Subject: Bait boat with sonar, for carp anglers

Hello,

We run guided carp fishing on large lakes. Our guides need a radio-controlled bait boat that carries bait and the hook line out, shows depth and fish on the way, and drops everything on the spot, day or night. We want 30 sets a year, each with a bank stand and a carrying case for the controls.

The boat carries two separate loads of up to 1.5 kg, at least 0.6 litre each. Either can be dropped alone, and the hook line is let go separately. Loaded, it should make 60 m a minute and run two hours on a 12 V supply. Steering and sonar picture must hold at 250 m.

It rides in a car boot: at most 1.2 m long and 350 mm wide. One person lifts it, so please keep the boat under 12 kg without bait, and boat, stand and case together to 14 kg. The lifting point must take a 400 N pull.

It lives in rain, weed and small waves. It must not take in water with one load full and the other gone, even during the drop. If it does flood, it must stay up until we fetch it. At night we must see it from all sides and tell which end is the stern.

The case holds our six-channel 2.4 GHz transmitter (body 172 x 170 x 56 mm, sticks 19 mm above that) and our 7 inch monitor (face 176 x 116 mm). Everything must recharge from a car battery at the bank.

We assume you have a general small-series workshop for metal, wood and plastics, with the usual outside suppliers for moulding, casting, coating, electronics and standard parts.

Regards,
The guiding team

**Design reasoning**

**1. What the lake asks**

The worst case afloat is one tray with 1.5 kg and the other empty. On the bank it is the 400 N pull on the handle, three times the weight of boat and bait. Size, mass and heel work against each other, so I settle the hull first.

**2. One deep hull, not two**

A catamaran heels less. But within 350 mm each of its hulls is only about 120 mm wide. The 2.65 kg battery would sit some 115 mm off centre (0.30 kg m, against 0.12 for a full tray) or high on the bridge. A single V-bottom hull takes the battery low on the centre line. It is 1,044 mm long and 314 mm wide over the deck's skirt.

Steel in the keel counters the heel: a 30 x 25 x 224 bar and a 50 x 6 x 154 battery tray, 1.7 kg together. The battery lies forward, to hold the loaded stern up.

**3. Trays that tip astern**

Bottom doors would need two wells through the hull. At a tray's floor size, 60 x 226, and 80 mm immersion, each well loses 1.1 litres of buoyancy and adds a seal under water. Trays above the deck avoid both.

Each tray holds about 0.7 litre and tips 85° about a hinge near its rear end. Its rear wall would then slope only 2 to 3°, so a ramp at 42° is bonded inside. Tipped, the ramp still slopes over 41°.

**4. Lifting a full tray**

- Needed: 1.5 x 9.81 x 0.099 = 1.46 N m for the bait, plus about 0.12 for the tray: 1.6 N m.
- Servos on the hinge line would need 2 x 45 = 90 mm end to end, and the spine between the trays is 59 mm wide inside. They hang under the cabin roof instead, and each pulls a lever through a long link.
- A 15 mm crank on a 20 mm lever starts 25° off the link's line. It multiplies the servo's 2.45 N m by 2.5 at the start, and by about 1.3 at the least (3.2 N m). The crank turns 127°, so the servo is a 135° type.
- A stalled servo pushes the link with 2.45 / 0.015 / sin 25° = 390 N. A 7 x 1 brass tube, 322 mm between pins, buckles near 880 N.

**5. Screw, rudder and line release**

Twin screws could steer without a rudder, but they double motors, shafts and seals. I use one 70 mm propeller above a shoe that guards it from the bottom and carries the rudder's heel.

- Propeller: 0.058 N m at 2,650 rpm, from a motor rated 0.07. Pitch 40 mm x 2,650 = 106 m/min; a third lost to slip leaves 70.
- Shaft: 4 mm stainless. It has an acetal bush at the wet end, and a lip seal and ball bearing at the dry end. A double cardan coupling takes up mounting error.
- Rudder: 46 cm² in a 1.77 m/s wash gives about 7 N, or 0.14 N m at the stock. The servo gives 0.59 N m through equal 15 mm arms, over 35° each way.
- Release: a 2.5 mm wire pin closes a slot in the stern fitting and draws back 8 mm. The micro servo pushes 0.196 / 0.014 = 14 N; the seal's friction is to be measured.

**6. Two shells and a dry joint**

Injection tools a metre long make no sense for 30 sets, and hand lamination means a wet lay-up for every shell. Hull, deck and trays are vacuum formed in ASA over plugs; both trays share one. This asks for draft: 3° on the skirt, 6.5° in the troughs, 9° on the trays.

The joint lies high inside the skirt. Sixteen M3 screws go up into closed inserts in a plywood gunwale. Their collars set a 3 mm foam gasket to 2 mm, and the gasket runs on inboard of every screw, so the holes lie outside the seal. Across the stern the deck has no ledge, so bonding paste fills the gap there.

Closed-cell foam, 5.6 litres, fills the bow, the sides and the room under the cabin's front.

**7. Power, leads and lamps**

The 12 V 9 Ah battery feeds a fuse, a breaker and a main switch that cuts every drive. About 2.5 A for two hours is 5 Ah. Two 6 V supplies carry one tray servo each. The receiver's fail-safe stops the motor if the signal is lost.

Each deck lead has a loop of slack, so the deck lifts 200 mm before a plug is pulled. Clear lamps stand on roof and foredeck, and two red ones astern.

**8. Stand and case**

The boat hangs by its skirt on a soldered frame of 15 mm copper tube, with its skeg about 13 mm clear of the cross tubes. A strap holds it down.

A bought aluminium case holds the transmitter in foam below and the monitor in the lid. The sonar aerial stands outside the metal lid. The charger takes 12 V through clips and charges the boat's battery and the cells that feed monitor and sonar. A small one beside it, on the same clips, charges the transmitter's NiMH pack; its lead lies coiled behind the transmitter.

**Making**

- Formed ASA: hull, deck, trays. Laser-cut ASA: ramps. Routed ASA: skeg.
- Marine plywood: gunwale routed; frames, floor, shelf and roof pad laser-cut; all sealed.
- Sintered nylon: cradles, hinge blocks, socket well, rudder blade.
- Turned: brass tubes, bushes and rings; acetal bush; stainless shaft, stock, axles, studs, pins and release nose.
- Aluminium: levers milled; motor mount and servo hanger laser-cut and folded.
- Links: steering link laser-cut, tray links pressed from tube. Release pin bent from wire.
- Sawn: steel ballast, copper tube, beech blocks.
- Laser-cut: gaskets, foam, reflectors and case panels. Foam pads shaped warm, rubber pads wound on; strap cut from webbing.
- Bought: motor, servos, radio, sonar, battery, chargers, propeller, coupling, bearing, seals, lamps, label, handle, pipe fittings and case. The power board is made to our layout.

**Assembly and service**

1. Solder the stand and fit its pads.
2. Bond skeg, stern tube, frames with ballast, and bow foam into the hull.
3. Fit transducer, shaft, motor, rudder, electronics, side foam and battery.
4. Build up the deck: fittings, hinges, servos, links, gunwale, gasket and trays.
5. Plug in the deck's leads, lower it and drive the sixteen screws.
6. Hang the boat on the stand, close the strap and fit out the case.

The battery charges in place through a socket in the cabin front. Any work inside means taking the deck off.

**Check against the brief**

- Two loads, 1.5 kg and 0.6 litre each: met, about 0.7 litre, with 3.2 N m or more against 1.6, and a servo to each tray, so either drops alone. Only clay-bound bait, heaped to about 1 litre, reaches 1.5 kg; heaped boilies come to about 0.7 kg. That sticky bait slides out at 41° is to be tested.
- Separate line release: provided; pull to be tested.
- Length and width: met, 1,055 mm of 1,200 over tray rims and release nose, 314 mm of 350 wide.
- Boat under 12 kg: met by estimate, 10.6 kg.
- Whole set 14 kg: missed, about 16.2 kg. The 1.7 kg of ballast is most of the excess, and I keep it for the heel. Question for the guides: may the set stay at this weight, or must stand and case shed at least 2.2 kg?
- 400 N lift: 200 N per M4 screw is 23 MPa; roof and bonds to be tested.
- 60 m/min and 250 m range: to be tested.
- Two hours: met on paper with a new battery, 5 Ah of the 7 or so that a 9 Ah lead-acid one gives at 2.5 A. A cold or aged battery, and the motor's 7 W of heat in the closed hull, are to be tested.
- No water with one load: the joint's low corner is an estimated 6 mm above water, and just awash while that tray tips. The gasket must hold, as it must in rain and waves; to be tested.
- Afloat when flooded: about 0.7 kg in reserve, enough for ordinary bait; to be tested. With 3 kg of clay-bound bait it upends by the stern until the bait slides out, so there it is missed. Before release the stern needs more closed-cell foam, which takes room round the rudder gear; how much is to be worked out from the flooded trim with 3 kg aboard.
- Weed: to be tested. It can stall the propeller; the motor's thermal protector then cuts out until it has cooled. In the motor's own lead it would, with the stick left ahead, restart the propeller under a hand clearing it. So it lies in the speed controller's feed: the controller loses its power too, and then starts only after the stick has been at neutral. Until the protector trips, a freed propeller turns at once, so a label by the main switch says: switch off before clearing weed. The wait for neutral is to be tested, and so is tripping at part throttle, where the feed carries less current than the motor.
- Night lamps: provided, clear ones on top and red ones astern; how far off they show is to be tested.
- Transmitter and monitor in the case: drawn to fit, with only 1 mm between the sticks and the panel and monitor in the shut lid. The tolerances of case and foam must be added up before release, and the foam under the transmitter thinned if they come to more. The lid has room for a monitor 23 mm deep; the guides must tell us the depth of theirs.
- Car-battery charging: met on paper. Dry cells would leave the transmitter out, so it has a NiMH pack and its own small charger: 2 Ah at 0.5 A, with a fifth more for losses, takes about five hours. Question for the guides: which model is the transmitter, so that pack and plug suit it? Boat, monitor and sonar are charged from the same clips; at 1 A the boat's 5 Ah take five hours or more. The socket's bung must come out, which also lets battery gas escape.

One more compromise: the handle balances the loaded boat, so the empty one hangs bow down.

The model does not yet include the extra stern foam called for above.

design.py (build123d, millimetres) builds the pieces and their assembly, and ends with product, the parts list, where each made piece names the folder of its shop programs. Its other words: bodies: what moves as one, the first standing still; joins: how the copies of a body hold; joints: a tree, each at 0 in the pose drawn; holds_by: the pair that keeps a setting, or hand, or load; stops: copies that meet at the end of a range; loops: pins that close a linkage; cables: drawn only; order: each copy with the way it comes from, and how far; show: about six seconds of the product at work; along: threaded on before the wire is fixed; beside: lies by the product; in_place: wound, tied or threaded where it sits; carries: the load of its use; yearly: how many are made in a year; spec: the ratings, loads, sizes and flows of such a product; drives: what moves each axis; tools: tool points with their payload. Part 1 of 4:

FILE: design.py
import math
from bisect import bisect
from functools import cache

from build123d import *


LOW = (Align.CENTER, Align.CENTER, Align.MIN)
HIGH = (Align.CENTER, Align.CENTER, Align.MAX)
SIDES = (-1, 1)  # port, starboard
edge_break, end_chamfer = 0.3, 0.5


def sin(a):
    return math.sin(math.radians(a))


def cos(a):
    return math.cos(math.radians(a))


def tan(a):
    return math.tan(math.radians(a))


# The boat's own frame: x to starboard, y forward from the stern edge, z up from the rim of the skirt.
boat_y, boat_z, boat_trim = 20, 212.8, 0.6
wall = 2.5
glue_gap, trim_depth = 0.15, 8

# Deck
half_beam, straight, waist_r, waist_turn, bow_r, nose_r = 157, 330, 2600, 7.7, 1050, 22
skirt_h, skirt_r, skirt_draft, stern_corner_r = 22, 12, 3, 15
house_z, house_y, side_inset, side_lean, stern_lean, house_nose_r = 8, 1, 19, 12, 9, 14
edge_r, crest_r, foot_r = 4.5, 8, 4
spine_z, camber_r, ledge_z, step_z, roof_z = 72, 1600, 78, 75, 111
ledge_y, cabin_y, cabin_lean = 267, 284, 27
trough_x0, trough_x1, trough_z, trough_y, trough_draft, trough_r = 36, 114, 23, 245, 6.5, 5.5
roof_centre, roof_r, roof_foot_r = 300, 208, 246
step_centre, step_r, step_foot_r, step_foot_z = 480, 169, 219, 30
crown_r, crown_y, crown_z, crown_fall = 1400, 700, 36, 1.6

# Deck fittings
handle_y, handle_centres, handle_l, handle_w, handle_t, handle_h, handle_post_d = 381, 128, 160, 11, 4.5, 23, 9
dome_d, dome_h, roof_lamp_y, bow_lamp_y = 27, 11, 483, 914
stern_lamp_x, stern_lamp_z, stern_lamp_d, stem_d, stem_l = 17.5, 42, 18, 8, 9
reflector_x, reflector_z, reflector_w, reflector_h, reflector_t = 126, 24, 11, 11, 2
panel_z, switch_x, switch_d, switch_head_d, switch_ring_d, pilot_xs, pilot_d = 95, 79, 16, 18, 20, (-99, -66), 5
label_x, label_size = 46, (38, 18, 0.4)  # beside the main switch
vent_z, vent_d, breather_d, breather_t = 57, 3, 12, 0.4
# The charging socket lies in a well in the cabin's front. Its cap must come out for the plug, and the battery's gas then leaves by the well's holes
cup_z, cup_d, cup_bore, cup_depth, cup_floor, cup_flange_d, cup_flange_z, cup_vent_d, cup_vent_z, cup_vents = 93, 24, 20, 18, 3, 31, 3, 5, 13, 6
seal_t, seal_squeeze, stem_seal_d, m4 = 1, 0.2, 12, 4  # silicone washers under the fittings
seal_lift = seal_t - seal_squeeze
roof_pad_y0, roof_pad_y1, roof_pad_half = 307, 468, 100  # spreads the handle's pull over the roof

# Hull
sheer_z, transom_y, transom_rake, transom_r, keel_flat, chine_round = 3, 22, 17, 7, 9, 14
flange_z, flange_inset = 9, 4  # high in the skirt, over still water with one tray at its rated load or both
hull_lines = [  # y, sheer x, swell of the side, chine x and z, bilge x and z, garboard x and z, keel z
    (20, 139, 5, 121, -82, 62, -84, 22, -68, -75),
    (110, 139, 5, 122, -82, 62, -83, 22, -70, -76),
    (200, 139, 5, 123, -81, 62, -82, 22, -76, -84),
    (290, 139, 5, 123, -79, 64, -81, 22, -94, -107),
    (380, 139, 4, 123, -77, 58, -80, 24, -117, -139),
    (470, 136, 4, 122, -74, 56, -76, 28, -126, -156),
    (560, 129, 3, 116, -70, 56, -72, 29, -128, -159),
    (650, 118, 2, 102, -65, 55, -68, 29, -127, -157),
    (740, 101, 1, 81, -59, 46, -62, 21, -116, -150),
    (830, 79, 0, 57, -51, 32, -54, 14, -98, -129),
    (920, 48, 0, 33, -37, 22, -42, 12, -70, -90),
    (980, 25, 0, 21, -12, 18, -21, 12, -37, -46),
    (1040, 10, 0, 14, 50, 12, 41, 9, 32, 24),
]
hull_top, swell_at = 70, 0.6  # the side is fullest at the waterline, this share of the way from chine to sheer
drain_y, drain_d, drain_l, drain_flange_d, drain_flange_t, drain_bedding, drain_washer_t, m6 = 500, 10, 4.5, 14, 1.5, 0.3, 1.6, 6

# Deck joint: a plywood gunwale, bonded under the skirt's ledge along the sides and bow, and bedded in paste across the stern; a foam gasket glued under it;
# and screws from below into closed brass inserts. The gasket runs on inboard of each screw, so that the screws' holes lie outside the seal
gunwale_t, gunwale_inset, gunwale_w, gunwale_aft, gunwale_r = 6, 7.6, 19, 28, 5
gasket_t, gasket_inset, gasket_w, spacer_d = 3, 7.6, 16, 6
rim_screw_inset, rim_screw_ys, stern_screw_x = 13, range(60, 961, 150), 55
paste_half, paste_y, paste_z = 142, 22, 30  # the paste laps the ledge at each side, and climbs the stern wall in the spine and the quarters
rim_insert_d, rim_insert_l, rim_thread_l, rim_insert_hole = 4.4, 5, 6.2, 4.5
gunwale_z = skirt_h - wall - gunwale_t
gasket_gap = gunwale_z - flange_z - wall  # kept by the collar of each insert
pilot_hole, screw_hole = 2.1, 3.4  # for 2.9 tapping screws

# Frames
ply, tenon_w, tenon_play, limber_d, frame_top, frame_wing, frame_cut_z, fore_cut_z = 6, 30, 0.3, 16, 0, 18, -34, -22
aft_frame_y, mid_frame_y, fore_frame_y = 230, 524, 684  # their forward faces
floor_z, floor_half, floor_tenon_x, well_half, well_y0, well_y1 = -60, 98, 55, 24, 364, 508
shelf_z, shelf_half, shelf_y = 0, 22, 100  # the rudder tube ends over the loaded waterline
battery_l, battery_w, battery_h, battery_z, tray_half = 151, 65, 94, -104, 25
bay_l = fore_frame_y - ply - mid_frame_y
battery_y = mid_frame_y + bay_l / 2
ballast_w, ballast_h, ballast_y, battery_tray_t = 30, 25, 460, 6  # a steel bar in the keel and the steel tray on it, against the heel that one full hopper gives
ballast_z = battery_z - battery_tray_t - ballast_h / 2
float_t, float_count, float_top = 25, 4, 14  # 5.6 litres of closed-cell foam in all, which keep the flooded boat up
side_float_h, side_float_x, aft_float_z, bay_float_z, cabin_float_y = 72, 48, -33, -20, 588
wing_float_x, wing_float_z = 111, -18  # along the hull's sides, on both faces of the aft frame
webbing_w, webbing_t = 20, 1.5

# Skeg and shoe
skeg_t, skeg_round, skeg_bottom, shoe_y, shoe_top = 15, 3, -181, 88, -169
aperture_y, skeg_aft, skeg_fore, tongue_y0, tongue_y1, tongue_top = 255, 222, 440, 270, 346, -86
bedding, relief_w, relief_depth = 0.5, 16, 5.5  # the cutter's reliefs let the tongue seat

# Shaft line; lengths run forward from the middle of the propeller
prop_y, prop_z, prop_d, prop_pitch, prop_hub_d, prop_hub_l = 176, -127, 70, 40, 12, 18
shaft_rise, shaft_d, shaft_start, shaft_l, shaft_thread, flat_depth, flat_l = 8, 4, -5, 212, 17, 0.5, 10
tube_start, tube_l, tube_d, tube_bore, tube_seat = 15, 178, 12, 7, 12.1
stern_bush_d, stern_bush_l, stern_bush_bore, stern_bush_press, stern_flange_d, stern_flange_t = 8, 12, 4.1, 0.06, 10, 2  # runs in the lake's water
bearing_d, bearing_w, lip_d, lip_w, lip_room = 9, 4, 8, 3, 3.5  # bearing 684 at the dry end, and lip seal 4 x 8 x 3 between it and the water
bearing_seat, shaft_ground = 8.99, 3.98  # the outer ring is pressed against a shoulder; the shaft slides through the inner one
ring_d, ring_bore, ring_l = 5.8, 4.1, 2
coupling_d, coupling_l, coupling_hub_l, coupling_screw = 12, 44, 14, 6
motor_face, motor_d, motor_l, motor_pilot, motor_pilot_l, motor_centres, motor_shaft_d, motor_shaft_l = 246, 42, 66, 17.5, 4.5, 29, 5, 20  # 775 motor face
motor_tab_x, protector_y, protector_size = 13.5, -13, (18, 7, 4)
motor_seat, mount_corner, mount_slot, m4_hole = 17.7, 3, 2, 4.5
coupling_start = tube_start + tube_l + ring_l
sheet_t, sheet_r = 2, 2  # brackets
mount_w, mount_drop, mount_wing, mount_y0, mount_y1, mount_screw_x, mount_screw_ys = 44, 20, 40, 8, 36, 33, (14, 30)

# Standard servo: 40.5 x 20.2 body, holes 48 x 10, 25-tooth spline
servo_l, servo_w, servo_below, servo_above, servo_flange, servo_offset, servo_holes = 40.5, 20.2, 27, 9, 2.5, 10, (48, 10)
arm_top, arm_t, arm_r = 18, 4, 15
micro_l, micro_w, micro_offset, micro_holes, micro_flange, micro_arm_top, micro_arm_r = 23, 12, 5.5, 28, 2, 13.5, 14

# Links and their pins
link_t, link_w, link_bore, link_lift = 2, 9, 4, 1.7
rod_d, rod_flat_l, rod_end = 7, 22, 6  # the hoppers' links are tubes, which buckle at 880 N; a stalled servo pushes with 390
pin_thread_l, pin_af, pin_collar, pin_d, pin_groove_z, pin_groove_d, pin_groove_w, pin_l = 4.5, 6, 1.5, 3.95, 3.9, 3.2, 0.65, 5.5
lever_t, lever_tip_r, pin_relief, m3 = 8, 4.5, 1, 3

# Rudder
stock_y, stock_d, helm = 111, 5, 35
blade_top, blade_bottom, blade_lead, blade_chord, blade_t, blade_pin_z, blade_pin_d = -81, -167, 10, 61, 8, -122, 2
stock_bottom, stock_top, stock_ground, heel_hole, heel_depth = -175, shelf_z + arm_top + 1, 4.95, 5.3, 7
trunk_d, trunk_bottom, trunk_head_d, trunk_bore, trunk_relief_d, trunk_relief_l, trunk_gland = 9, -78, 14, 5, 6, 56, (7.5, 1.9)
tiller_hub_r, steering_link_l, washer_t = 7, 60, 1
tiller_z = shelf_z + arm_top - lever_t
trunk_top = tiller_z - washer_t

# Hoppers; a tray's own frame has its origin on the pivot. A tray takes 0.74 litres level and about 1 heaped: 0.7 kg of boilies, and its rated 1.5 kg only of bait bound with clay
hopper_x, pivot_y, pivot_z, hopper_droop, hopper_tip = 78, 36, 57, 1.4, 85
tray_wall, tray_floor_w, tray_floor_l, tray_h, tray_draft, tray_r = 2, 60, 226, 55, 9, 6
tray_z, tray_y = -17, -26
rim_w, rim_l, rim_r, slit_x, slit_w, slit_l = 98, 268, 3, 33, 2, 9
tray_screw_ys, cradle_y0, cradle_y1, cradle_t, cradle_cheek, cradle_hub_r, cradle_fork_r = (36, 66), -14, 76, 6, 5, 10, 7
ramp_y, ramp_angle, bait_y = 26, 42, 99  # a ramp inside the rear wall, down which the bait slides from the tipped tray, and the middle of the bait
axle_d, axle_af, axle_head, axle_square, lever_x, lever_r, lever_hub_r, lever_angle = 7.95, 12, 8, 6, 10, 20, 8, -122
bush_x, bush_l, bush_d, bush_neck_d, bush_neck_l, bush_bore, bush_gland = 18.3, 17, 14, 12, 6, 8, (10.5, 1.9)
stud_x, stud_d, stud_l, stud_journal_d, stud_journal_l = 116.8, 8, 4.5, 5, 5.5
stud_block_l, stud_block_z0, stud_block_z1 = 30, 44, 62
crank_z, crank_angle, hopper_link_l, hanger_y0, hanger_y1, hanger_y2, hanger_drop, hanger_tongue, hanger_window_h = 76, -150, 322, 309, 392, 456, 44, 34, 24
block_y0, block_y1, block_y2, block_z, block_wall, block_shelf = 26, 47, 96, 46, 4, 5
gusset_l, gusset_z, gusset_land = 7, 35, 2  # under each bush seat of the pivot block
bumper_y, bumper_d, bumper_h = 215, 16, 13
axle_drive = axle_square - 0.05
axle_l = bush_x + bush_l + 0.2 - lever_x
hanger_half = lever_x + arm_top - servo_flange
lever_pin = Vector(0, pivot_y + lever_r * cos(lever_angle), pivot_z + lever_r * sin(lever_angle))
link_rise = math.degrees(math.asin((crank_z + arm_r * sin(crank_angle) - lever_pin.Z) / hopper_link_l))
crank_pin = lever_pin + Vector(0, cos(link_rise), sin(link_rise)) * hopper_link_l
crank_y = crank_pin.Y - arm_r * cos(crank_angle)

# Rig release, square to the stern face
nose_d, nose_l, nose_hex_l, nose_stem_l, nose_slot_y, nose_slot_w, nose_slot_top, stem_relief = 8, 13, 4, 11, 13, 2.5, 2, 2
nose_gland, gland_ring_d, gland_ring_bore, gland_ring_l = (4.9, 3.9), 4.8, 2.7, 2  # O-ring 2.5 x 1.5 behind a bonded ring
wire_d, wire_bore, wire_tip, wire_y, wire_leg, wire_r, release_stroke, release_arm_z = 2.5, 2.6, 17, 62, 10, 4, 8, -5
release_swing = math.degrees(math.asin(release_stroke / 2 / micro_arm_r))
release_x = micro_arm_r * (1 + cos(release_swing)) / 2

# Electrics
board_w, board_l, board_t, board_y, board_holes, spacer_h = 90, 120, 1.6, 300, (80, 110), 6
plugs = {"battery": (36, 42), "switch": (36, 4), "motor": (36, -16), "charge": (25, 52), "sonar": (36, -36), "rudder": (-37, -40), "port hopper": (-37, -26),
         "release": (-37, -12), "starboard hopper": (-37, 2), "receiver": (-37, 22),
         "port lamp": (-30, 52), "starboard lamp": (-21, 52), "roof lamp": (-12, 52), "bow lamp": (-3, 52), "green pilot": (6, 52), "red pilot": (15, 52)}
esc_at, esc_size = (68, 440), (32, 45, 26)
receiver_at, receiver_size, aerial_clips = (75, 440), (27, 42, 12), ((84, 380), (48, 402))  # under the cabin roof, 130 over the water
fuse_at, fuse_size = (61, 509), (34, 14, 14)
sender_at, sender_size = (-67, 455), (54, 80, 26)
transducer_at, transducer_size, transducer_stem, transducer_pad = (-96, 165), (26, 56, 9), 12, 2
bight_z, bight_r, aft_bight_y, fore_bight_y = 24, 20, 264, 512  # the slack of the deck's leads
clip_w, clip_base, clip_room, deck_clip_at = 16, 1.2, 4, (52, 150)

# Stand: 15 x 0.7 copper water tube in capillary fittings, painted
pipe_d, pipe_wall, fitting_d, fitting_reach, socket_l = 15, 0.7, 17, 9, 11
stand_y, stand_l, stand_half, stand_h, stand_mid, stand_cross, stand_lean = 200, 390, 165, 190, 114, 58, 5  # the top rails lie under the skirt, and the aft pads centre the hull
aft_pad_y, aft_pad_l, aft_pad_t, fore_pad_y, fore_pad_l, fore_pad_t = 30, 106, 6, 290, 78, 2
aft_pad_wrap, fore_pad_wrap, pad_lead, pad_seam = 250, 350, 0.4, 35  # the seam faces in and down
tie_ys, twine_d, tie_sunk = range(293, 354, 12), 1, 0.2
strap_y, strap_lap = 384, 30

# Case; its own frame stands in the middle of its bottom
case_at, case_turn, lid_open = (606, 523), -36, 116
case_w, case_d, base_h, lid_h, case_wall, case_r, corner_l, corner_foot, corner_proud, edging_h = 422, 292, 92, 43, 4, 22, 34, 54, 1.5, 11
flute_w, flute_depth, flute_pitch, lug_z = 1, 0.4, 3, 58
hinge_r, hinge_l, latch_x, stop_x, stop_w, stop_l = 3, 350, 124, 150, 24, 22
hinge_y = case_d / 2 + 4
panel_t, foam_t, lid_foam_t, lid_panel_z = 3, 25, 20, 14.5
case_floor = corner_proud + case_wall
base_panel_z = case_floor + 3 * foam_t
well_at, well_size, pocket_at, pocket_size, slot_at, slot_size = (-90, 2), (188, 202), (108, -18), (151, 58), (94, -120), (99, 12)
notch_w, notch_depth, notch_lean = 88, 14, 20  # behind the well, for the transmitter's handle
charge_lamp_xs, charge_lamp_y, jack_at, rocker_at, lead_x = (106, 144), 93, (175, 81), (156, -85), 152
charger_at, charger_size, grommet_hole = (135, 75), (100, 70), 6.5
radio_charger_at, radio_charger_size, radio_lead_y = (114, 121), (50, 16, 30), 84  # the transmitter's charger, behind the other, and the way of its lead through the foam
lead_y = case_d / 2 - 20
lid_screw_x, lid_screw_y = 190, 125
remote_size, plug_at = (86, 11.6, 32), (138, -17)  # the remote control stands 4 out of its slot
cord_d, plug_turns, clip_turns, coil_z = 3, 4, 3, 5  # the charger's leads lie coiled round the pocket: 1.6 m to the plug, 1.2 m to each clip
monitor_y, monitor_size, cell_box_x, cell_box_y, cell_box_size = -44, (176, 116), 142, 68, (46, 84)
sonar_box_y, sonar_box_size = 70, (90, 54)
aerial_x, aerial_seat_z, aerial_l, aerial_d, aerial_tip_d, aerial_foot_d, aerial_pivot = 143, 24.5, 240, 9, 5, 11, 6  # the sonar's aerial, folded along the lid's front
aerial_tongue_w, aerial_tongue_r, aerial_pin_d, aerial_raise, coax_x, coax_y, coax_way = 4, 3, 2, 90, 102, 54, 10
radio_w, radio_l, radio_h, stick_x, stick_y, gimbal_screws = 172, 160, 56, 50, 6, 46
radio_at, radio_grip = (well_at[0], well_at[1] - 14), 1  # the lower foam grips the transmitter all round

# Places in the boat
BOAT = Pos(0, boat_y, boat_z) * Rot(-boat_trim, 0, 0)
SHAFT = Pos(0, prop_y, prop_z) * Rot(shaft_rise - 90, 0, 0)
AFT, FORWARD, UNDER = Rot(90, 0, 0), Rot(-90, 0, 0), Rot(180, 0, 0)  # where a piece's z points


def outboard(side):
    return Rot(0, 90 * side, 0)


def on_stern(x, z):
    return Pos(x, house_y + (z - house_z) * tan(stern_lean), z) * Rot(-stern_lean, 0, 0)


def on_cabin(x):
    return Pos(x, cabin_y + (panel_z - ledge_z) * tan(cabin_lean), panel_z) * Rot(-cabin_lean, 0, 0) * AFT


def hopper_place(side):
    return Pos(side * hopper_x, pivot_y, pivot_z) * Rot(-hopper_droop, 0, 0)


RELEASE = on_stern(0, stern_lamp_z)
MICRO = RELEASE * Pos(release_x, wire_y + release_stroke / 2, release_arm_z - micro_arm_top)
DOMES = [Pos(0, roof_lamp_y, roof_z), Pos(0, bow_lamp_y, crown_z - (bow_lamp_y - crown_y) * tan(crown_fall)) * Rot(-crown_fall, 0, 0)]
cabin_slope = math.degrees(math.atan((roof_z - step_z) / (roof_foot_r - roof_r)))
CUP = Pos(0, roof_centre + roof_r + (roof_z - cup_z) / tan(cabin_slope), cup_z) * Rot(-cabin_slope, 0, 0)
SOCKET = CUP * Pos(0, 0, -cup_depth)
VENT = Pos(half_beam - side_inset - (vent_z - skirt_h) * tan(side_lean), ledge_y, vent_z) * Rot(0, 90 - side_lean, 0)
HANDLE_YS = [handle_y + s * handle_centres / 2 for s in SIDES]
SERVO_HOLES = [(s * servo_holes[1] / 2, e * servo_holes[0] / 2 - servo_offset) for s in SIDES for e in SIDES]
MICRO_HOLES = [(0, micro_offset + e * micro_holes / 2) for e in SIDES]
LID_SCREWS = [(sx * lid_screw_x, sy * lid_screw_y) for sx, sy in ((-1, 1), (1, 1), (1, -1), (-1, -1))]
AERIAL_SEAT = Pos(aerial_x, -case_d / 2, aerial_seat_z) * AFT  # in the lid
COAX_RUN = [Vector(aerial_x - 1, 24 - case_d / 2), Vector(coax_x, coax_y - 14)]
BOARD_HOLES = [(s * board_holes[0] / 2, e * board_holes[1] / 2) for s in SIDES for e in SIDES]
STEERING = Pos(0, stock_y + steering_link_l, shelf_z) * Rot(0, 0, 180)
web_rise = (floor_z + sheet_t / 2 - prop_z - (motor_face - sheet_t / 2) * sin(shaft_rise)) / cos(shaft_rise)
mount_y = prop_y + (motor_face - sheet_t / 2) * cos(shaft_rise) - web_rise * sin(shaft_rise)
MOUNT_HOLES = [(s * mount_screw_x, y) for s in SIDES for y in mount_screw_ys]


# ---------------------------------------------------------------- the shells

bow_centre = (half_beam - waist_r + (waist_r - bow_r) * cos(waist_turn), straight + (waist_r - bow_r) * sin(waist_turn))


def sheer_x(y, inset):
    """Half the width of the deck's plan at y, drawn in by inset."""
    if y <= straight:
        return half_beam - inset
    if y <= bow_centre[1] + (bow_r - inset) * sin(waist_turn):
        return half_beam - waist_r + math.sqrt((waist_r - inset) ** 2 - (y - straight) ** 2)
    return bow_centre[0] + math.sqrt((bow_r - inset) ** 2 - (y - bow_centre[1]) ** 2)


def sheer(inset, aft, nose=0, corner=0):
    """The deck's plan, drawn in by inset: straight sides, then two arcs to the bow."""
    x, r = half_beam - inset, bow_r - inset
    knee = (bow_centre[0] + r * cos(waist_turn), bow_centre[1] + r * sin(waist_turn))
    tip = (0, bow_centre[1] + math.sqrt(r ** 2 - bow_centre[0] ** 2))
    with BuildSketch() as plan:
        with BuildLine():
            Polyline(tip, (0, aft), (x, aft), (x, straight))
            RadiusArc((x, straight), knee, inset - waist_r)
            RadiusArc(knee, tip, -r)
        make_face()
        mirror(about=Plane.YZ)
        if nose:
            fillet(plan.vertices().sort_by(Axis.Y)[-1], nose)
            fillet(plan.vertices().group_by(Axis.Y)[0].filter_by(lambda v: abs(v.X) > 1), corner)
    return plan.sketch


def rounded_sheer(inset):
    return sheer(inset, inset, nose_r - inset, stern_corner_r - inset)


RIM_SCREWS = [(s * sheer_x(y, rim_screw_inset), y) for s in SIDES for y in rim_screw_ys] + [(s * stern_screw_x, rim_screw_inset) for s in SIDES]


def shifted(points, w):
    """An open polyline, moved by w to its right."""
    ways = [(Vector(b) - Vector(a)).normalized() for a, b in zip(points, points[1:])]
    mitres = [(a + b) / (1 + a.dot(b)) for a, b in zip(ways[:1] + ways, ways + ways[-1:])]
    return [(p[0] + w * m.Y, p[1] - w * m.X) for p, m in zip(points, mitres)]


def creases(solid, test):
    """The edges at which two faces meet at an angle, and whose middle passes the test."""
    sides = {}
    for face in solid.faces():
        for edge in face.edges():
            sides.setdefault(edge, []).append(face)
    return [e for e, f in sides.items() if len(f) == 2 and test(e @ 0.5) and f[0].normal_at(e @ 0.5).dot(f[1].normal_at(e @ 0.5)) < 0.999]


def skirt_body(w, below=0):
    """The rolled skirt. In all the bodies, w is the depth under the outer skin."""
    with BuildPart() as skirt:
        with BuildSketch(Plane.XY.offset(-below)):
            add(rounded_sheer(w))
        extrude(amount=below + skirt_h - w)
        draft(skirt.faces().filter_by(Plane.XY, reverse=True), Plane.XY, skirt_draft)
        fillet(skirt.faces().sort_by(Axis.Z)[-1].edges(), skirt_r - w)
    return skirt.part


def tier(centre, top_r, base_r, top_z, base_z, w):
    """A step of the cabin, whose front is round in plan."""
    with BuildPart() as cone:
        with BuildSketch(Plane.YZ):
            outline = shifted([(centre, top_z), (centre + top_r, top_z), (centre + top_r + (base_r - top_r) * top_z / (top_z - base_z), 0)], w)
            Polygon(*outline, (outline[-1][0], -5), (centre, -5), align=None)
        revolve(axis=Axis((0, centre, 0), (0, 0, 1)))
    return cone.part


def profile_body(w):
    """After deck, ledge, cabin, step and foredeck, wider than the raised part of the deck."""
    wide, far = 145, 1100
    with BuildPart() as top:
        add(tier(roof_centre, roof_r, roof_foot_r, roof_z, step_z, w))
        add(tier(step_centre, step_r, step_foot_r, step_z, step_foot_z, w))
        with BuildSketch(Plane.YZ):
            back = shifted([(ledge_y - 28, ledge_z - 28), (ledge_y, ledge_z), (cabin_y, ledge_z), (cabin_y + 60 * tan(cabin_lean), ledge_z + 60)], w)
            Polygon(*back, (far, 150), (far, -10), (ledge_y - 28, -10), align=None)
        extrude(amount=wide, both=True, mode=Mode.INTERSECT)
        with BuildSketch(Plane.XZ.offset(20)):
            with Locations((0, spine_z - camber_r)):
                Circle(camber_r - w)
        extrude(amount=-cabin_y - 20)
        with BuildSketch(Plane((0, crown_y, crown_z), (1, 0, 0), (0, -cos(crown_fall), sin(crown_fall))).offset(100)):
            with Locations((0, -crown_r)):
                Circle(crown_r - w)
        extrude(amount=-500)
        with Locations((0, -10, house_z)):
            Box(2 * wide, far - 10, 150, align=(Align.CENTER, Align.MIN, Align.MIN), mode=Mode.INTERSECT)
        within = lambda p: abs(p.X) < wide - 1 and p.Z > house_z + 1 and 0 < p.Y < 1000
        crest = lambda p: p.Z > roof_z - 4 or (abs(p.Z - ledge_z + w) < 0.1 and p.Y < cabin_y - 5) or (p.Y > 600 and p.Z > step_z - 4)
        fillet(creases(top.part, lambda p: within(p) and crest(p)), crest_r - w)
        fillet(creases(top.part, within), foot_r + w)
    return top.part


def trough_body(w):
    grow = 2 * w * (1 / cos(trough_draft) - tan(trough_draft))
    with BuildPart() as troughs:
        with BuildSketch(Plane.XY.offset(trough_z - w)):
            with Locations(((trough_x0 + trough_x1) / 2, (trough_y - 40) / 2)):
                RectangleRounded(trough_x1 - trough_x0 + grow, trough_y + 40 + grow, crest_r + grow / 2)
        extrude(amount=70, taper=-trough_draft)
        fillet(troughs.faces().sort_by(Axis.Z)[0].edges(), trough_r + w)
        mirror(about=Plane.YZ)
    return troughs.part


@cache
def deck_body(w, below=0):
    with BuildPart() as deck:
        with BuildSketch(Plane.XY.offset(house_z)):
            add(sheer(side_inset - (skirt_h - house_z) * tan(side_lean) + w / cos(side_lean), -30))
        extrude(amount=roof_z)
        draft(deck.faces().filter_by(Plane.XY, reverse=True).filter_by(Plane.XZ, reverse=True), Plane.XY.offset(house_z), side_lean)
        add(profile_body(w), mode=Mode.INTERSECT)
        split(bisect_by=Plane(origin=(0, house_y + w / cos(stern_lean), house_z), z_dir=(0, cos(stern_lean), -sin(stern_lean))))
        fillet(creases(deck.part, lambda p: p.Y > 1000 and abs(p.X) < 0.1 and p.Z > house_z + 1), house_nose_r - w)
        add(trough_body(w), mode=Mode.SUBTRACT)
        fillet(creases(deck.part, lambda p: p.Z > house_z + 1), edge_r - w)
        add(skirt_body(w, below))
    return deck.part


def trough_x(z):
    """A trough's outer wall, on its wet side."""
    return trough_x1 + (z - trough_z) * tan(trough_draft)


def spine_x(z):
    """Half the width of the spine, outside."""
    return trough_x0 - (z - trough_z) * tan(trough_draft)


DECK_HOLES = [  # place on the outer skin, with z pointing out, and diameter
    *[(Pos(0, y, roof_z), m4_hole) for y in HANDLE_YS],
    *[(place, stem_d + 0.2) for place in DOMES],
    *[(on_stern(x, stern_lamp_z) * AFT, stem_d + 0.2) for x in (-stern_lamp_x, 0, stern_lamp_x)],
    *[(on_cabin(x), pilot_d + 0.1) for x in pilot_xs],
    (on_cabin(switch_x), switch_d + 0.2),
    (VENT, vent_d),
    (CUP, cup_d + 0.5),
    *[(Pos(s * spine_x(pivot_z), pivot_y, pivot_z) * outboard(s), bush_d + 0.1) for s in SIDES],
    *[(Pos(s * trough_x(pivot_z), pivot_y, pivot_z) * outboard(-s), stud_d + 0.1) for s in SIDES],
]


def make_deck():
    with BuildPart() as deck:
        add(deck_body(0))
        add(deck_body(wall, trim_depth), mode=Mode.SUBTRACT)
        for place, d in DECK_HOLES:
            with Locations(place):
                Cylinder(d / 2, 9, mode=Mode.SUBTRACT)
    return deck.part


def faired(rows, y):
    """The row at y, on curves that pass through the given rows and never overshoot them."""
    k = min(max(bisect([r[0] for r in rows], y) - 1, 0), len(rows) - 2)
    rate = lambda i: [(b - a) / (rows[i + 1][0] - rows[i][0]) for a, b in zip(rows[i], rows[i + 1])]
    slope = lambda i: [2 * p * q / (p + q) if p * q > 0 else 0 for p, q in zip(rate(max(i - 1, 0)), rate(min(i, len(rows) - 2)))]
    h = rows[k + 1][0] - rows[k][0]
    t = (y - rows[k][0]) / h
    return [(1 + 2 * t) * (1 - t) ** 2 * a + t * (1 - t) ** 2 * h * p + t * t * (3 - 2 * t) * b + t * t * (t - 1) * h * q
            for a, b, p, q in zip(rows[k], rows[k + 1], slope(k), slope(k + 1))]


def keel_z(y):
    return faired(hull_lines, y)[-1]


def hull_poles(y):
    _, top_x, swell, chine_x, chine_z, bilge_x, bilge_z, garboard_x, garboard_z, keel = faired(hull_lines, y)
    side = max(sheer_z - chine_z, 30)
    flare = max((top_x - chine_x) / side, 0.12)
    chine, bilge = Vector(chine_x, chine_z), Vector(bilge_x, bilge_z)
    waist = chine + Vector(flare * side * swell_at + swell, side * swell_at)
    top = Vector(waist.X + (flare - swell / (side * (1 - swell_at))) * (hull_top - waist.Y), hull_top)
    above = chine + (waist - chine).normalized() * min(chine_round, side * swell_at / 2)
    beside = chine + (bilge - chine).normalized() * min(chine_round, (bilge - chine).length / 2)
    flat = min(keel_flat, 0.65 * garboard_x)
    return [top, waist, above, chine, beside, bilge, Vector(garboard_x, garboard_z), *[Vector(x, keel) for x in (flat, flat / 4, 0)]]


def hull_half(y, w):
    """Starboard half of a station, from the top to the keel, w under the skin."""
    here, ahead, legs = hull_poles(y), hull_poles(y + 1), []
    for a, b, c, d in zip(here, here[1:], ahead, ahead[1:]):
        way = (b - a).normalized()
        inward = Vector(way.Y, -way.X)
        legs.append((inward, w * math.hypot(1, 0.45 * inward.dot(c + d - a - b))))
    half = [p + (m + n) / (1 + m.dot(n)) * (s + t) / 2 for p, (m, s), (n, t) in zip(here, legs[:1] + legs, legs + legs[-1:])]
    half[0] = half[1] + (half[0] - half[1]) * (hull_top - half[1].Y) / (half[0].Y - half[1].Y)
    return half


def station(half):
    """The face between a half section and the centre plane."""
    spans = len(half) - 2
    with BuildLine() as outline:
        BSpline(half, [0, 0, *range(spans + 1), spans, spans], 2)
        Polyline(half[-1], (0, *half[0][1:]), half[0])
    return Face(outline.wire())


@cache
def hull_body(w):
    def raked(y, inset):
        lean = tan(transom_rake) * min(max((200 - y) / (200 - transom_y - transom_r), 0), 1) ** 2
        return station([(p.X, y + (sheer_z - p.Y) * lean, p.Y) for p in hull_half(y, inset)])

    r, y0 = transom_r - w, transom_y + transom_r
    with BuildPart() as hull:
        corner = [raked(y0 - r * cos(a), w + r * (1 - sin(a))) for a in range(0, 91, 15)]
        loft(corner + [raked(y, w) for y in (y0 + 2, y0 + 5, y0 + 10, y0 + 18, y0 + 30, 85, *range(110, 1041, 30))])
        mirror(about=Plane.YZ)
    return hull.part


def bottom_z(x, y):
    """Height of the flat of the bottom, just inside the chine."""
    _, _, _, chine, _, bilge, *_ = hull_poles(y)
    return bilge.Y + (chine.Y - bilge.Y) * (abs(x) - bilge.X) / (chine.X - bilge.X)


def keel_slot():
    with BuildSketch() as slot:
        with Locations((0, (tongue_y0 + tongue_y1) / 2)):
            RectangleRounded(skeg_t + 2 * glue_gap, tongue_y1 - tongue_y0 + 2 * glue_gap, skeg_round + glue_gap)
    return slot.sketch


HULL_HOLES = [((0, stock_y, keel_z(stock_y)), trunk_d + 0.2), ((*transducer_at, bottom_z(*transducer_at)), transducer_stem + 0.5),
              ((0, drain_y, keel_z(drain_y)), drain_d + 0.2)]


def make_hull():
    with BuildPart() as hull:
        add(hull_body(0))
        split(bisect_by=Plane.XY.offset(flange_z + wall / 2), keep=Keep.BOTTOM)
        with BuildSketch(Plane.XY.offset(flange_z)):
            add(rounded_sheer(flange_inset))
            with Locations(*RIM_SCREWS):
                Circle(screw_hole / 2, mode=Mode.SUBTRACT)
        extrude(amount=wall)
        add(hull_body(wall), mode=Mode.SUBTRACT)
        with BuildSketch(Plane.XY.offset(tongue_top)):
            add(keel_slot())
        extrude(amount=skeg_bottom - tongue_top, mode=Mode.SUBTRACT)
        for at, d in HULL_HOLES:
            with Locations(at):
                Cylinder(d / 2, 16, mode=Mode.SUBTRACT)
    return hull.part


def gunwale_plan():
    with BuildSketch() as plan:
        add(rounded_sheer(gunwale_inset))
        add(sheer(gunwale_inset + gunwale_w, gunwale_aft, 8, 10), mode=Mode.SUBTRACT)
    return plan.sketch


def gunwale_blank():
    with BuildPart() as blank:
        extrude(gunwale_plan(), amount=gunwale_t, dir=(0, 0, 1))
        fillet(blank.faces().sort_by(Axis.Z)[-1].outer_wire().edges(), gunwale_r)
    return blank.part


def make_gunwale():
    with BuildPart() as gunwale:
        add(gunwale_blank())
        with Locations(*RIM_SCREWS):
            Cylinder(rim_insert_hole / 2, gunwale_t, align=LOW, mode=Mode.SUBTRACT)
    return gunwale.part


def make_stern_fillet():
    """The deck has no ledge astern. Bonding paste fills all the room between it and the gunwale there, and so shuts the joint."""
    with BuildPart() as paste:
        with BuildSketch(Plane.YZ):
            Polygon((0, gunwale_z), (paste_y, gunwale_z), (paste_y, trough_z), (0, paste_z), align=None)
        extrude(amount=paste_half, both=True)
        add(deck_body(wall, trim_depth), mode=Mode.INTERSECT)
        with Locations((0, 0, gunwale_z)):
            add(gunwale_blank(), mode=Mode.SUBTRACT)
    return paste.part


def make_deck_gasket():
    with BuildPart() as gasket:
        with BuildSketch():
            add(rounded_sheer(gasket_inset))
            add(sheer(gasket_inset + gasket_w, gasket_inset + gasket_w, 8, 10), mode=Mode.SUBTRACT)
            with Locations(*RIM_SCREWS):
                Circle(spacer_d / 2 + 0.1, mode=Mode.SUBTRACT)
        extrude(amount=gasket_t)
    return gasket.part


def skeg_profile():
    """Seen from starboard: the shoe, the propeller's aperture, and a tongue that stands through the keel."""
    under = lambda y: (y, keel_z(y) - bedding)
    y0, y1, r = tongue_y0 - relief_w, tongue_y1 + relief_w, skeg_round + 0.2
    fore, aft = [under(y1 + k * (skeg_fore - y1) / 3) for k in range(4)], [under(y0 + k * (skeg_aft - y0) / 2) for k in range(3)]
    z0, z1 = keel_z(tongue_y0) - relief_depth, keel_z(tongue_y1) - relief_depth
    corners = [((shoe_y, shoe_top), 4), ((shoe_y + 4, shoe_top - 10), 4), ((stock_y + 50, skeg_bottom), 300), ((aperture_y + 55, skeg_bottom), 300),
               ((skeg_fore, fore[3][1] - 9), 3.5), (fore[3], 3.5), (fore[2], 250), (fore[1], 250), (fore[0], 10), ((tongue_y1, z1), r),
               ((tongue_y1, tongue_top), 5), ((tongue_y0, tongue_top), 5), ((tongue_y0, z0), r), (aft[0], 10), (aft[1], 200), (aft[2], 3.5), ((skeg_aft, aft[2][1] - 9), 3.5),
               ((aperture_y, aft[0][1] - 11), 4), ((aperture_y, shoe_top), 24)]
    with BuildSketch() as profile:
        Polygon(*[p for p, _ in corners], align=None)
        for (y, z), radius in corners:
            if radius:
                fillet(profile.vertices().sort_by_distance((y, z, 0))[0], radius)
    return profile.sketch


def make_skeg():
    """Lies flat: x is the boat's y, y is the boat's z."""
    with BuildPart() as skeg:
        extrude(skeg_profile(), amount=skeg_t / 2, both=True)
        fillet(skeg.faces().filter_by(Plane.XY).edges(), skeg_round)
        with Locations(Pos(prop_y, prop_z) * Rot(0, 0, shaft_rise) * Rot(0, 90, 0)):
            Cylinder(tube_seat / 2, tube_l, align=LOW, mode=Mode.SUBTRACT)
        with Locations(Pos(stock_y, shoe_top) * FORWARD):
            Cylinder(heel_hole / 2, heel_depth, align=HIGH, mode=Mode.SUBTRACT)
    return skeg.part


# ---------------------------------------------------------------- ways of building


def plate(sketch, thickness):
    with BuildPart() as part:
        extrude(sketch, amount=thickness, dir=(0, 0, 1))
    return part.part


def turned(*outline):
    """A round piece from its half section: (diameter, z) points."""
    with BuildPart() as part:
        with BuildSketch(Plane.XZ):
            Polygon(*[(d / 2, z) for d, z in outline], align=None)
        revolve(axis=Axis.Z)
    return part.part


def sleeve(outside, bore, length):
    with BuildPart() as part:
        with BuildSketch():
            Circle(outside / 2)
            Circle(bore / 2, mode=Mode.SUBTRACT)
        extrude(amount=length)
    return part.part


def hexagon_bar(across, z0, z1):
    with BuildPart() as part:
        with BuildSketch(Plane.XY.offset(z0)):
            RegularPolygon(across / 2, 6, major_radius=False)
        extrude(amount=z1 - z0)
    return part.part


def band(path, thickness, width):
    """A strip along a path of ("line", length) and ("turn", inner radius, angle) that starts along x, in the XZ plane."""
    at, heading, rails = Vector(0, 0), 0, ([], [])
    normal = lambda a: Vector(-sin(a), cos(a))
    for kind, size, *angle in path:
        for rail, lift in zip(rails, (0, thickness)):
            if kind == "line":
                rail.append(Edge.make_line(at + normal(heading) * lift, at + normal(heading) * lift + Vector(cos(heading), sin(heading)) * size))
            else:
                arm = size + thickness if angle[0] > 0 else -size
                centre = at + normal(heading) * arm
                rail.append(Edge.make_three_point_arc(*[centre - normal(heading + angle[0] * k) * (arm - lift) for k in (0, 0.5, 1)]))
        at, heading = rails[0][-1] @ 1, heading + sum(angle)
    with BuildPart() as part:
        with BuildSketch(Plane.XZ):
            make_face([*rails[0], *rails[1], *[Edge.make_line(rails[0][k] @ -k, rails[1][k] @ -k) for k in (0, -1)]])
        extrude(amount=width / 2, both=True)
    return part.part


# ---------------------------------------------------------------- frames


def frame_sketch(y, cut_z, cut_half):
    """The hull's section at y, cut down in the middle to cut_z, with a limber hole at the keel."""
    half = hull_half(y, wall + glue_gap)
    with BuildSketch() as frame:
        add(station([(p.X, p.Y, 0) for p in half]))
        mirror(about=Plane.YZ)
        with Locations((0, frame_top)):
            Rectangle(400, 200, align=(Align.CENTER, Align.MIN), mode=Mode.SUBTRACT)
        with Locations((0, cut_z + 100)):
            RectangleRounded(2 * cut_half, 200, 10, mode=Mode.SUBTRACT)
        with Locations((0, half[-1].Y)):
            Circle(limber_d / 2, mode=Mode.SUBTRACT)
    return frame.sketch


def ballast_window():
    with BuildSketch() as window:
        with Locations((0, ballast_z)):
            Rectangle(ballast_w + tenon_play, ballast_h + tenon_play)
    return window.sketch


def make_aft_frame():
    """The post in its middle carries the steering shelf."""
    with BuildSketch() as frame:
        add(frame_sketch(aft_frame_y - ply, frame_cut_z, sheer_x(aft_frame_y, 28) - frame_wing))
        with Locations((0, frame_cut_z)):
            Rectangle(2 * shelf_half, shelf_z - ply - frame_cut_z, align=(Align.CENTER, Align.MIN))
        with Locations(*[(s * floor_tenon_x, floor_z - ply / 2) for s in SIDES]):
            Rectangle(tenon_w + tenon_play, ply + tenon_play, mode=Mode.SUBTRACT)
    return plate(frame.sketch, ply)


def make_mid_frame():
    with BuildSketch() as frame:
        add(frame_sketch(mid_frame_y, frame_cut_z, sheer_x(mid_frame_y, 34) - frame_wing))
        with Locations(*[(s * floor_tenon_x, floor_z - ply / 2) for s in SIDES]):
            Rectangle(tenon_w + tenon_play, ply + tenon_play, mode=Mode.SUBTRACT)
        add(ballast_window(), mode=Mode.SUBTRACT)
    return plate(frame.sketch, ply)


def make_fore_frame():
    with BuildSketch() as frame:
        add(frame_sketch(fore_frame_y, fore_cut_z, sheer_x(fore_frame_y, 36) - frame_wing))
        add(ballast_window(), mode=Mode.SUBTRACT)
    return plate(frame.sketch, ply)


def make_ballast_bar():
    with BuildPart() as bar:
        with BuildSketch():
            Rectangle(ballast_w, ballast_h)
        extrude(amount=fore_frame_y - ballast_y)
    return bar.part


def make_floor():
    middle, length = (aft_frame_y + mid_frame_y - ply) / 2, mid_frame_y - ply - aft_frame_y
    with BuildSketch() as floor:
        with Locations((0, middle)):
            Rectangle(2 * floor_half, length)
        with Locations(*[(s * floor_tenon_x, middle) for s in SIDES]):
            Rectangle(tenon_w, length + 2 * ply)
        with Locations((0, (well_y0 + well_y1) / 2)):
            RectangleRounded(2 * well_half, well_y1 - well_y0, 5, mode=Mode.SUBTRACT)
        with Locations(*[(x, mount_y + y) for x, y in MOUNT_HOLES], *[(x, board_y + y) for x, y in BOARD_HOLES]):
            Circle(pilot_hole / 2, mode=Mode.SUBTRACT)
    return plate(floor.sketch, ply)


def make_battery_tray():
    with BuildSketch() as tray:
        Rectangle(2 * tray_half, bay_l)
    return plate(tray.sketch, battery_tray_t)


def make_steering_shelf():
    with BuildSketch() as shelf:
        with Locations((0, (shelf_y + aft_frame_y) / 2)):
            RectangleRounded(2 * shelf_half, aft_frame_y - shelf_y, 3)
        with Locations((0, stock_y)):
            Circle(trunk_d / 2 + 0.5, mode=Mode.SUBTRACT)
        with Locations((0, stock_y + steering_link_l + servo_offset)):
            RectangleRounded(servo_w + 1, servo_l + 0.5, 0.5, mode=Mode.SUBTRACT)
        with Locations(*[(x, stock_y + steering_link_l - y) for x, y in SERVO_HOLES]):
            Circle(screw_hole / 2, mode=Mode.SUBTRACT)
    return plate(shelf.sketch, ply)


def make_roof_pad():
    with BuildSketch() as pad:
        with Locations((0, (roof_pad_y0 + roof_pad_y1) / 2)):
            RectangleRounded(2 * roof_pad_half, roof_pad_y1 - roof_pad_y0, 10)
        with Locations(*[(0, y) for y in HANDLE_YS]):
            Circle(m4_hole / 2, mode=Mode.SUBTRACT)
    return plate(pad.sketch, ply)


def float_slice(y):
    """A slice of foam that fits the hull as far forward as y."""
    _, _, above, _, _, bilge, garboard, *_ = hull_half(y, wall + 3)
    half = [(above.X + 8, float_top), (above.X, above.Y), (bilge.X, bilge.Y + 2), (garboard.X, garboard.Y + 2)]
    with BuildSketch() as block:
        Polygon(*[(round(x), round(z)) for x, z in half], *[(-round(x), round(z)) for x, z in half[::-1]], align=None)
        fillet(block.vertices(), 3)
    return plate(block.sketch, float_t)


def make_float_block():
    return float_slice(fore_frame_y + float_count * float_t)


def make_bow_float():
    return float_slice(fore_frame_y + 2 * float_count * float_t)


def make_side_float():
    with BuildSketch() as slab:
        RectangleRounded(bay_l, side_float_h, 3)
    return plate(slab.sketch, float_t)


# ---------------------------------------------------------------- shaft line


def stern_tube_outline():
    c, aft, seat, fore = edge_break, stern_bush_l + 0.5, tube_l - bearing_w, tube_l - bearing_w - lip_room
    return [(tube_d - 2 * c, 0), (tube_d, c), (tube_d, tube_l - c), (tube_d - 2 * c, tube_l), (bearing_seat + 2 * c, tube_l), (bearing_seat, tube_l - c), (bearing_seat, seat),
            (lip_d, seat), (lip_d, fore), (tube_bore, fore), (tube_bore, aft), (stern_bush_d, aft), (stern_bush_d, c), (stern_bush_d + 2 * c, 0)]


def make_stern_tube():
    return turned(*stern_tube_outline())


def stern_bush_outline():
    d, c = stern_bush_d + stern_bush_press, end_chamfer
    return [(stern_bush_bore, stern_bush_l), (d - 2 * c, stern_bush_l), (d, stern_bush_l - c), (d, 0), (stern_flange_d, 0), (stern_flange_d, -stern_flange_t), (stern_bush_bore, -stern_flange_t)]


def make_stern_bush():
    return turned(*stern_bush_outline())


def rod_outline(d, length, c=end_chamfer):
    return [(0, 0), (d - 2 * c, 0), (d, c), (d, length - c), (d - 2 * c, length), (0, length)]


def make_propeller_shaft():
    """M4 at z = 0 for the propeller; a flat for the coupling at the other end."""
    with BuildPart() as shaft:
        add(turned(*rod_outline(shaft_ground, shaft_l)))
        with Locations((0, flat_depth - shaft_d / 2, shaft_l - flat_l)):
            Box(shaft_d, shaft_d, flat_l, align=(Align.CENTER, Align.MAX, Align.MIN), mode=Mode.SUBTRACT)
    return shaft.part


def make_thrust_ring():
    return sleeve(ring_d, ring_bore, ring_l)


mount_setback = (sheet_r + sheet_t / 2) * tan((90 + shaft_rise) / 2)


def mount_flange():
    with BuildSketch() as flange:
        with Locations((0, (mount_y0 + mount_y1) / 2)):
            RectangleRounded(2 * mount_wing, mount_y1 - mount_y0, mount_corner)
        with Locations(*MOUNT_HOLES):
            SlotCenterToCenter(mount_slot, screw_hole, mode=Mode.SUBTRACT)
    return flange.sketch


def motor_holes():
    with BuildSketch() as holes:
        Circle(motor_seat / 2)
        with GridLocations(motor_centres, 0, 2, 1):
            Circle(m4_hole / 2)
    return holes.sketch


def make_motor_mount():
    """The flange lies on z = 0; y runs from the corner of the sheet's middle line."""
    web = Plane((0, 0, sheet_t / 2), (1, 0, 0), (0, -cos(shaft_rise), -sin(shaft_rise)))
    with BuildPart() as mount:
        with Locations(Pos(0, mount_y1, 0) * Rot(0, 0, -90)):
            add(band([("line", mount_y1 - mount_setback), ("turn", sheet_r, -90 - shaft_rise), ("line", web_rise + mount_drop - mount_setback)], sheet_t, mount_w))
        extrude(mount_flange(), amount=sheet_t, dir=(0, 0, 1))
        with BuildSketch(web):
            with Locations((0, -web_rise)):
                add(motor_holes())
        extrude(amount=sheet_t, both=True, mode=Mode.SUBTRACT)
    return mount.part


# ---------------------------------------------------------------- rudder and links


def make_rudder_blade():
    """The stock stands on the z axis."""
    tail = blade_lead - blade_chord
    with BuildPart() as blade:
        with BuildSketch(Plane.YZ) as side:
            with BuildLine():
                Polyline((tail + 30, blade_bottom), (blade_lead, blade_bottom), (blade_lead, blade_top), (tail, blade_top), (tail, blade_top - 18))
                TangentArc((tail, blade_top - 18), (tail + 30, blade_bottom), tangent=(0, -1))
            make_face()
            fillet(side.vertices().filter_by(lambda v: v.X < tail + 31 and abs(v.Y - blade_top + 18) > 1), 8)
        extrude(amount=blade_t, both=True)
        with BuildSketch(Plane.XY.offset(blade_top)):
            with BuildLine():
                EllipticalCenterArc((0, 0), blade_t / 2, blade_lead - 0.2, start_angle=0, arc_size=180)
                for s in SIDES:
                    TangentArc((s * blade_t / 2, 0), (s * 0.8, tail - 1), tangent=(0, -1))
                Line((-0.8, tail - 1), (0.8, tail - 1))
            make_face()
        extrude(amount=blade_bottom - blade_top - 1, mode=Mode.INTERSECT)
        Cylinder(stock_d / 2 + 0.1, -2 * blade_bottom + 2, mode=Mode.SUBTRACT)
        with Locations(Pos(0, 0, blade_pin_z) * outboard(1)):
            Cylinder(blade_pin_d / 2, 2 * blade_t, mode=Mode.SUBTRACT)
    return blade.part


def make_rudder_stock():
    length = stock_top - stock_bottom
    with BuildPart() as stock:
        add(turned(*rod_outline(stock_ground, length)))
        with Locations((flat_depth - stock_d / 2, 0, length - lever_t)):
            Box(stock_d, stock_d, lever_t, align=(Align.MAX, Align.CENTER, Align.MIN), mode=Mode.SUBTRACT)
        with Locations(Pos(0, 0, blade_pin_z - stock_bottom) * outboard(1)):
            Cylinder(blade_pin_d / 2, 2 * stock_d, mode=Mode.SUBTRACT)
    return stock.part


def rudder_tube_outline():
    c, length, head, (gland_d, gland_l) = edge_break, trunk_top - trunk_bottom, shelf_z - trunk_bottom, trunk_gland
    return [(trunk_d - 2 * c, 0), (trunk_d, c), (trunk_d, head), (trunk_head_d, head), (trunk_head_d, length - c), (trunk_head_d - 2 * c, length), (gland_d, length), (gland_d, length - gland_l),
            (trunk_bore, length - gland_l), (trunk_bore, trunk_relief_l + (trunk_relief_d - trunk_bore) / 2 / tan(59)), (trunk_relief_d, trunk_relief_l), (trunk_relief_d, 0)]


def make_rudder_tube():
    return turned(*rudder_tube_outline())


def lever_sketch(reach, hub_r):
    with BuildSketch() as lever:
        lean = math.degrees(math.asin((hub_r - lever_tip_r) / reach))
        hub, tip = Vector(sin(lean), cos(lean)) * hub_r, Vector(reach + lever_tip_r * sin(lean), lever_tip_r * cos(lean))
        with BuildLine():
            ThreePointArc(hub, (-hub_r, 0), (hub.X, -hub.Y))
            Line((hub.X, -hub.Y), (tip.X, -tip.Y))
            ThreePointArc((tip.X, -tip.Y), (reach + lever_tip_r, 0), tip)
            Line(tip, hub)
        make_face()
    return lever.sketch

def make_tiller():
    with BuildPart() as tiller:
        extrude(lever_sketch(arm_r, tiller_hub_r), amount=lever_t, dir=(0, 0, 1))
        Hole(stock_d / 2)
        with Locations((arm_r, 0)):
            Hole(m3 / 2)
        with Locations(Pos(0, 0, lever_t / 2) * outboard(-1)):
            Cylinder(m3 / 2, 2 * tiller_hub_r, align=LOW, mode=Mode.SUBTRACT)
    return tiller.part


def make_steering_link():
    with BuildSketch() as link:
        with Locations((steering_link_l / 2, 0)):
            SlotCenterToCenter(steering_link_l, link_w)
        with Locations((0, 0), (steering_link_l, 0)):
            Circle(link_bore / 2, mode=Mode.SUBTRACT)
    return plate(link.sketch, link_t)


def pinched(d, shut_w, shut_t, flat_l):
    """Half of a hopper link's outside or bore: flat for flat_l, then flaring out to round."""
    shut = rod_flat_l - rod_end
    section = lambda x: Plane.YZ.offset(x) * Pos(0, link_t / 2)
    with BuildPart() as half:
        with BuildSketch(section(shut)) as flat:
            SlotOverall(shut_w, shut_t)
        with BuildSketch(section(shut + 1.2 * rod_d)) as tube:
            with BuildLine():
                for start, size in ((-40, 80), (40, 100), (140, 80), (220, 100)):
                    CenterArc((0, 0), d / 2, start, size)
            make_face()
        loft()
        extrude(tube.sketch, amount=hopper_link_l / 2 - shut - 1.2 * rod_d, dir=(1, 0, 0))
        if flat_l:
            extrude(flat.sketch, amount=flat_l, dir=(-1, 0, 0))
    return half.part


def make_hopper_link():
    """A tube whose ends are pressed shut, and drilled for the pins."""
    shut_w = math.pi * (rod_d - link_t / 2) / 2 + link_t / 2
    with BuildPart() as link:
        add(pinched(rod_d, shut_w, link_t, rod_flat_l))
        add(pinched(rod_d - link_t, shut_w - link_t, 0.1, 0), mode=Mode.SUBTRACT)
        Hole(link_bore / 2)
        mirror(about=Plane.YZ.offset(hopper_link_l / 2))
    return link.part


def link_pin_outline():
    c, relief, top = edge_break, pin_relief, pin_groove_z + pin_groove_w
    return [(0, -pin_thread_l), (2.2, -pin_thread_l), (m3, 0.4 - pin_thread_l), (m3, -relief), (2.3, -relief), (2.3, 0), (pin_af + 1, 0), (pin_af + 1, pin_collar), (pin_d, pin_collar), (pin_d, pin_groove_z),
            (pin_groove_d, pin_groove_z), (pin_groove_d, top), (pin_d, top), (pin_d, pin_l - c), (pin_d - 2 * c, pin_l), (0, pin_l)]


def make_link_pin():  # M3, with a groove for a DIN 6799 3.2 clip
    with BuildPart() as pin:
        add(turned(*link_pin_outline()))
        add(hexagon_bar(pin_af, -pin_thread_l, pin_l), mode=Mode.INTERSECT)
    return pin.part


# ---------------------------------------------------------------- hoppers

rim_z = tray_z + tray_h
tray_middle = tray_y + tray_floor_l / 2


def tray_body(w):
    less = 2 * w * (1 / cos(tray_draft) - tan(tray_draft))
    with BuildPart() as tray:
        with BuildSketch(Plane.XY.offset(tray_z + w)):
            with Locations((0, tray_middle)):
                Rectangle(tray_floor_w - less, tray_floor_l - less)
        extrude(amount=tray_h + tray_wall)
        draft(tray.faces().filter_by(Plane.XY, reverse=True), Plane.XY.offset(tray_z + w), -tray_draft)
        fillet(tray.edges().group_by(Axis.Z)[1], tray_r - w)
        fillet(tray.faces().sort_by(Axis.Z)[0].edges(), tray_r - 0.5 - w)
    return tray.part


def rim_outline(side):
    """The rim, with the slit for the line toward the outer corner."""
    with BuildSketch() as rim:
        with Locations((0, tray_middle)):
            RectangleRounded(rim_w, rim_l, rim_r)
        with Locations((side * slit_x, tray_middle - rim_l / 2)):
            SlotOverall(2 * slit_l, slit_w, rotation=90, mode=Mode.SUBTRACT)
    return rim.sketch


def make_hopper(side):
    with BuildPart() as hopper:
        add(tray_body(0))
        split(bisect_by=Plane.XY.offset(rim_z + tray_wall / 2), keep=Keep.BOTTOM)
        with BuildSketch(Plane.XY.offset(rim_z)):
            add(rim_outline(side))
        extrude(amount=tray_wall)
        add(tray_body(tray_wall), mode=Mode.SUBTRACT)
        with Locations(*[(0, y, tray_z) for y in tray_screw_ys]):
            Cylinder(screw_hole / 2, 3 * tray_wall, mode=Mode.SUBTRACT)
    return hopper.part


def make_port_hopper():
    return make_hopper(-1)


def make_starboard_hopper():
    return make_hopper(1)


RAMP = Pos(0, ramp_y, tray_z + tray_wall) * Rot(-ramp_angle, 0, 0)


def make_tray_ramp():
    """Cut to the tray's inside; it slopes 41 degrees when the tray is tipped."""
    return plate(section(RAMP.inverse() * tray_body(tray_wall + glue_gap), Plane.XY), tray_wall)


def make_cradle(side):
    """Carries the tray: a hexagon socket inboard for the axle, a fork outboard for the stud."""
    low, inboard = tray_z - cradle_t, trough_x0 - hopper_x
    flank = lambda z, more: tray_floor_w / 2 + (z - tray_z) * tan(tray_draft) + more
    with BuildPart() as cradle:
        for x0, x1, r in ((inboard, 0, cradle_hub_r), (0, hopper_x, cradle_fork_r)):
            with BuildSketch(Plane.YZ.offset(x0)):
                Circle(r)
                Polygon((cradle_y0, low), (cradle_y1, low), (cradle_y1, tray_z + 2), (r * sin(25), r * cos(25)), (-r * cos(15), r * sin(15)), (cradle_y0, tray_z), align=None)
            extrude(amount=x1 - x0)
        with BuildSketch(Plane.XZ):
            Polygon((-flank(tray_z, glue_gap), tray_z), (flank(tray_z, glue_gap), tray_z), (flank(rim_z, glue_gap), rim_z), (-flank(rim_z, glue_gap), rim_z), align=None)
            Polygon((flank(low - 1, cradle_cheek), low - 1), (2 * hopper_x, low - 1), (2 * hopper_x, rim_z), (flank(rim_z, cradle_cheek), rim_z), align=None)
        extrude(amount=2 * cradle_y1, both=True, mode=Mode.SUBTRACT)
        with BuildSketch(Plane.YZ.offset(inboard)):
            RegularPolygon(axle_af / 2 + 0.15, 6, major_radius=False, rotation=lever_angle + hopper_droop)
        extrude(amount=-inboard, mode=Mode.SUBTRACT)
        with BuildSketch(Plane.YZ.offset(tray_floor_w / 2 - 4)):
            with Locations((0, low)):
                SlotCenterToCenter(-2 * low, stud_journal_d + 0.3, rotation=90)
        extrude(amount=hopper_x, mode=Mode.SUBTRACT)
        with Locations(*[(0, y, tray_z) for y in tray_screw_ys]):
            Cylinder(2, cradle_t, align=HIGH, mode=Mode.SUBTRACT)
        if side < 0:
            mirror(about=Plane.YZ, mode=Mode.REPLACE)
    return cradle.part


def make_port_cradle():
    return make_cradle(-1)


def make_starboard_cradle():
    return make_cradle(1)


def axle_outline():
    c, top, corners = end_chamfer, axle_l + axle_head, axle_af / cos(30) + 0.1
    return [(0, 0), (axle_d - 2 * c, 0), (axle_d, c), (axle_d, axle_l), (corners, axle_l), (corners, top - 1), (corners - 2, top), (0, top)]


def make_hopper_axle():
    with BuildPart() as axle:
        add(turned(*axle_outline()))
        add(hexagon_bar(axle_af, 0, axle_l + axle_head), mode=Mode.INTERSECT)
        with BuildSketch():
            Circle(axle_af)
            Rectangle(axle_drive, axle_drive, mode=Mode.SUBTRACT)
        extrude(amount=lever_t, mode=Mode.SUBTRACT)
    return axle.part


def make_hopper_lever():
    with BuildPart() as lever:
        extrude(lever_sketch(lever_r, lever_hub_r), amount=lever_t, dir=(0, 0, 1))
        Box(axle_square, axle_square, 2 * lever_t, mode=Mode.SUBTRACT)
        with Locations((lever_r, 0)):
            Hole(m3 / 2)
        with Locations(Pos(0, 0, lever_t / 2) * FORWARD):
            Cylinder(m3 / 2, 2 * lever_hub_r, align=LOW, mode=Mode.SUBTRACT)
    return lever.part


def bush_outline():
    c, (gland_d, gland_l) = edge_break, bush_gland
    return [(bush_neck_d - 2 * c, 0), (bush_neck_d, c), (bush_neck_d, bush_neck_l), (bush_d, bush_neck_l), (bush_d, bush_l - c), (bush_d - 2 * c, bush_l), (gland_d, bush_l),
            (gland_d, bush_l - gland_l), (bush_bore, bush_l - gland_l), (bush_bore, 0)]


def make_axle_bush():
    return turned(*bush_outline())


def stud_outline():
    """A journal at each end: one for the cradle's fork, one for the block."""
    c, d, end = edge_break, stud_journal_d, stud_l + stud_journal_l
    return [(0, -stud_journal_l), (d - 2 * c, -stud_journal_l), (d, c - stud_journal_l), (d, 0), (stud_d, 0), (stud_d, stud_l), (d, stud_l), (d, end - c), (d - 2 * c, end), (0, end)]


def make_pivot_stud():
    return turned(*stud_outline())


def make_stud_block():
    """A wedge that is bonded between a trough's wall and the deck's side; the stud's collar stops in it."""
    inner = lambda z: trough_x(z) + wall / cos(trough_draft) + glue_gap
    outer = lambda z: half_beam - side_inset - (z - skirt_h) * tan(side_lean) - wall / cos(side_lean) - glue_gap
    with BuildPart() as block:
        with BuildSketch(Plane.XZ):
            Polygon(*[(x(z), z) for x, z in ((inner, stud_block_z0), (outer, stud_block_z0), (outer, stud_block_z1), (inner, stud_block_z1))], align=None)
        extrude(amount=stud_block_l / 2, both=True)
        with Locations(Pos(stud_x, 0, pivot_z) * outboard(1)):
            Cylinder(stud_d / 2 + 0.1, stud_l, align=LOW, mode=Mode.SUBTRACT)
            Cylinder(stud_journal_d / 2 + 0.1, stud_block_l, align=LOW, mode=Mode.SUBTRACT)
    return block.part


tongue_z = release_arm_z - micro_arm_top + micro_flange
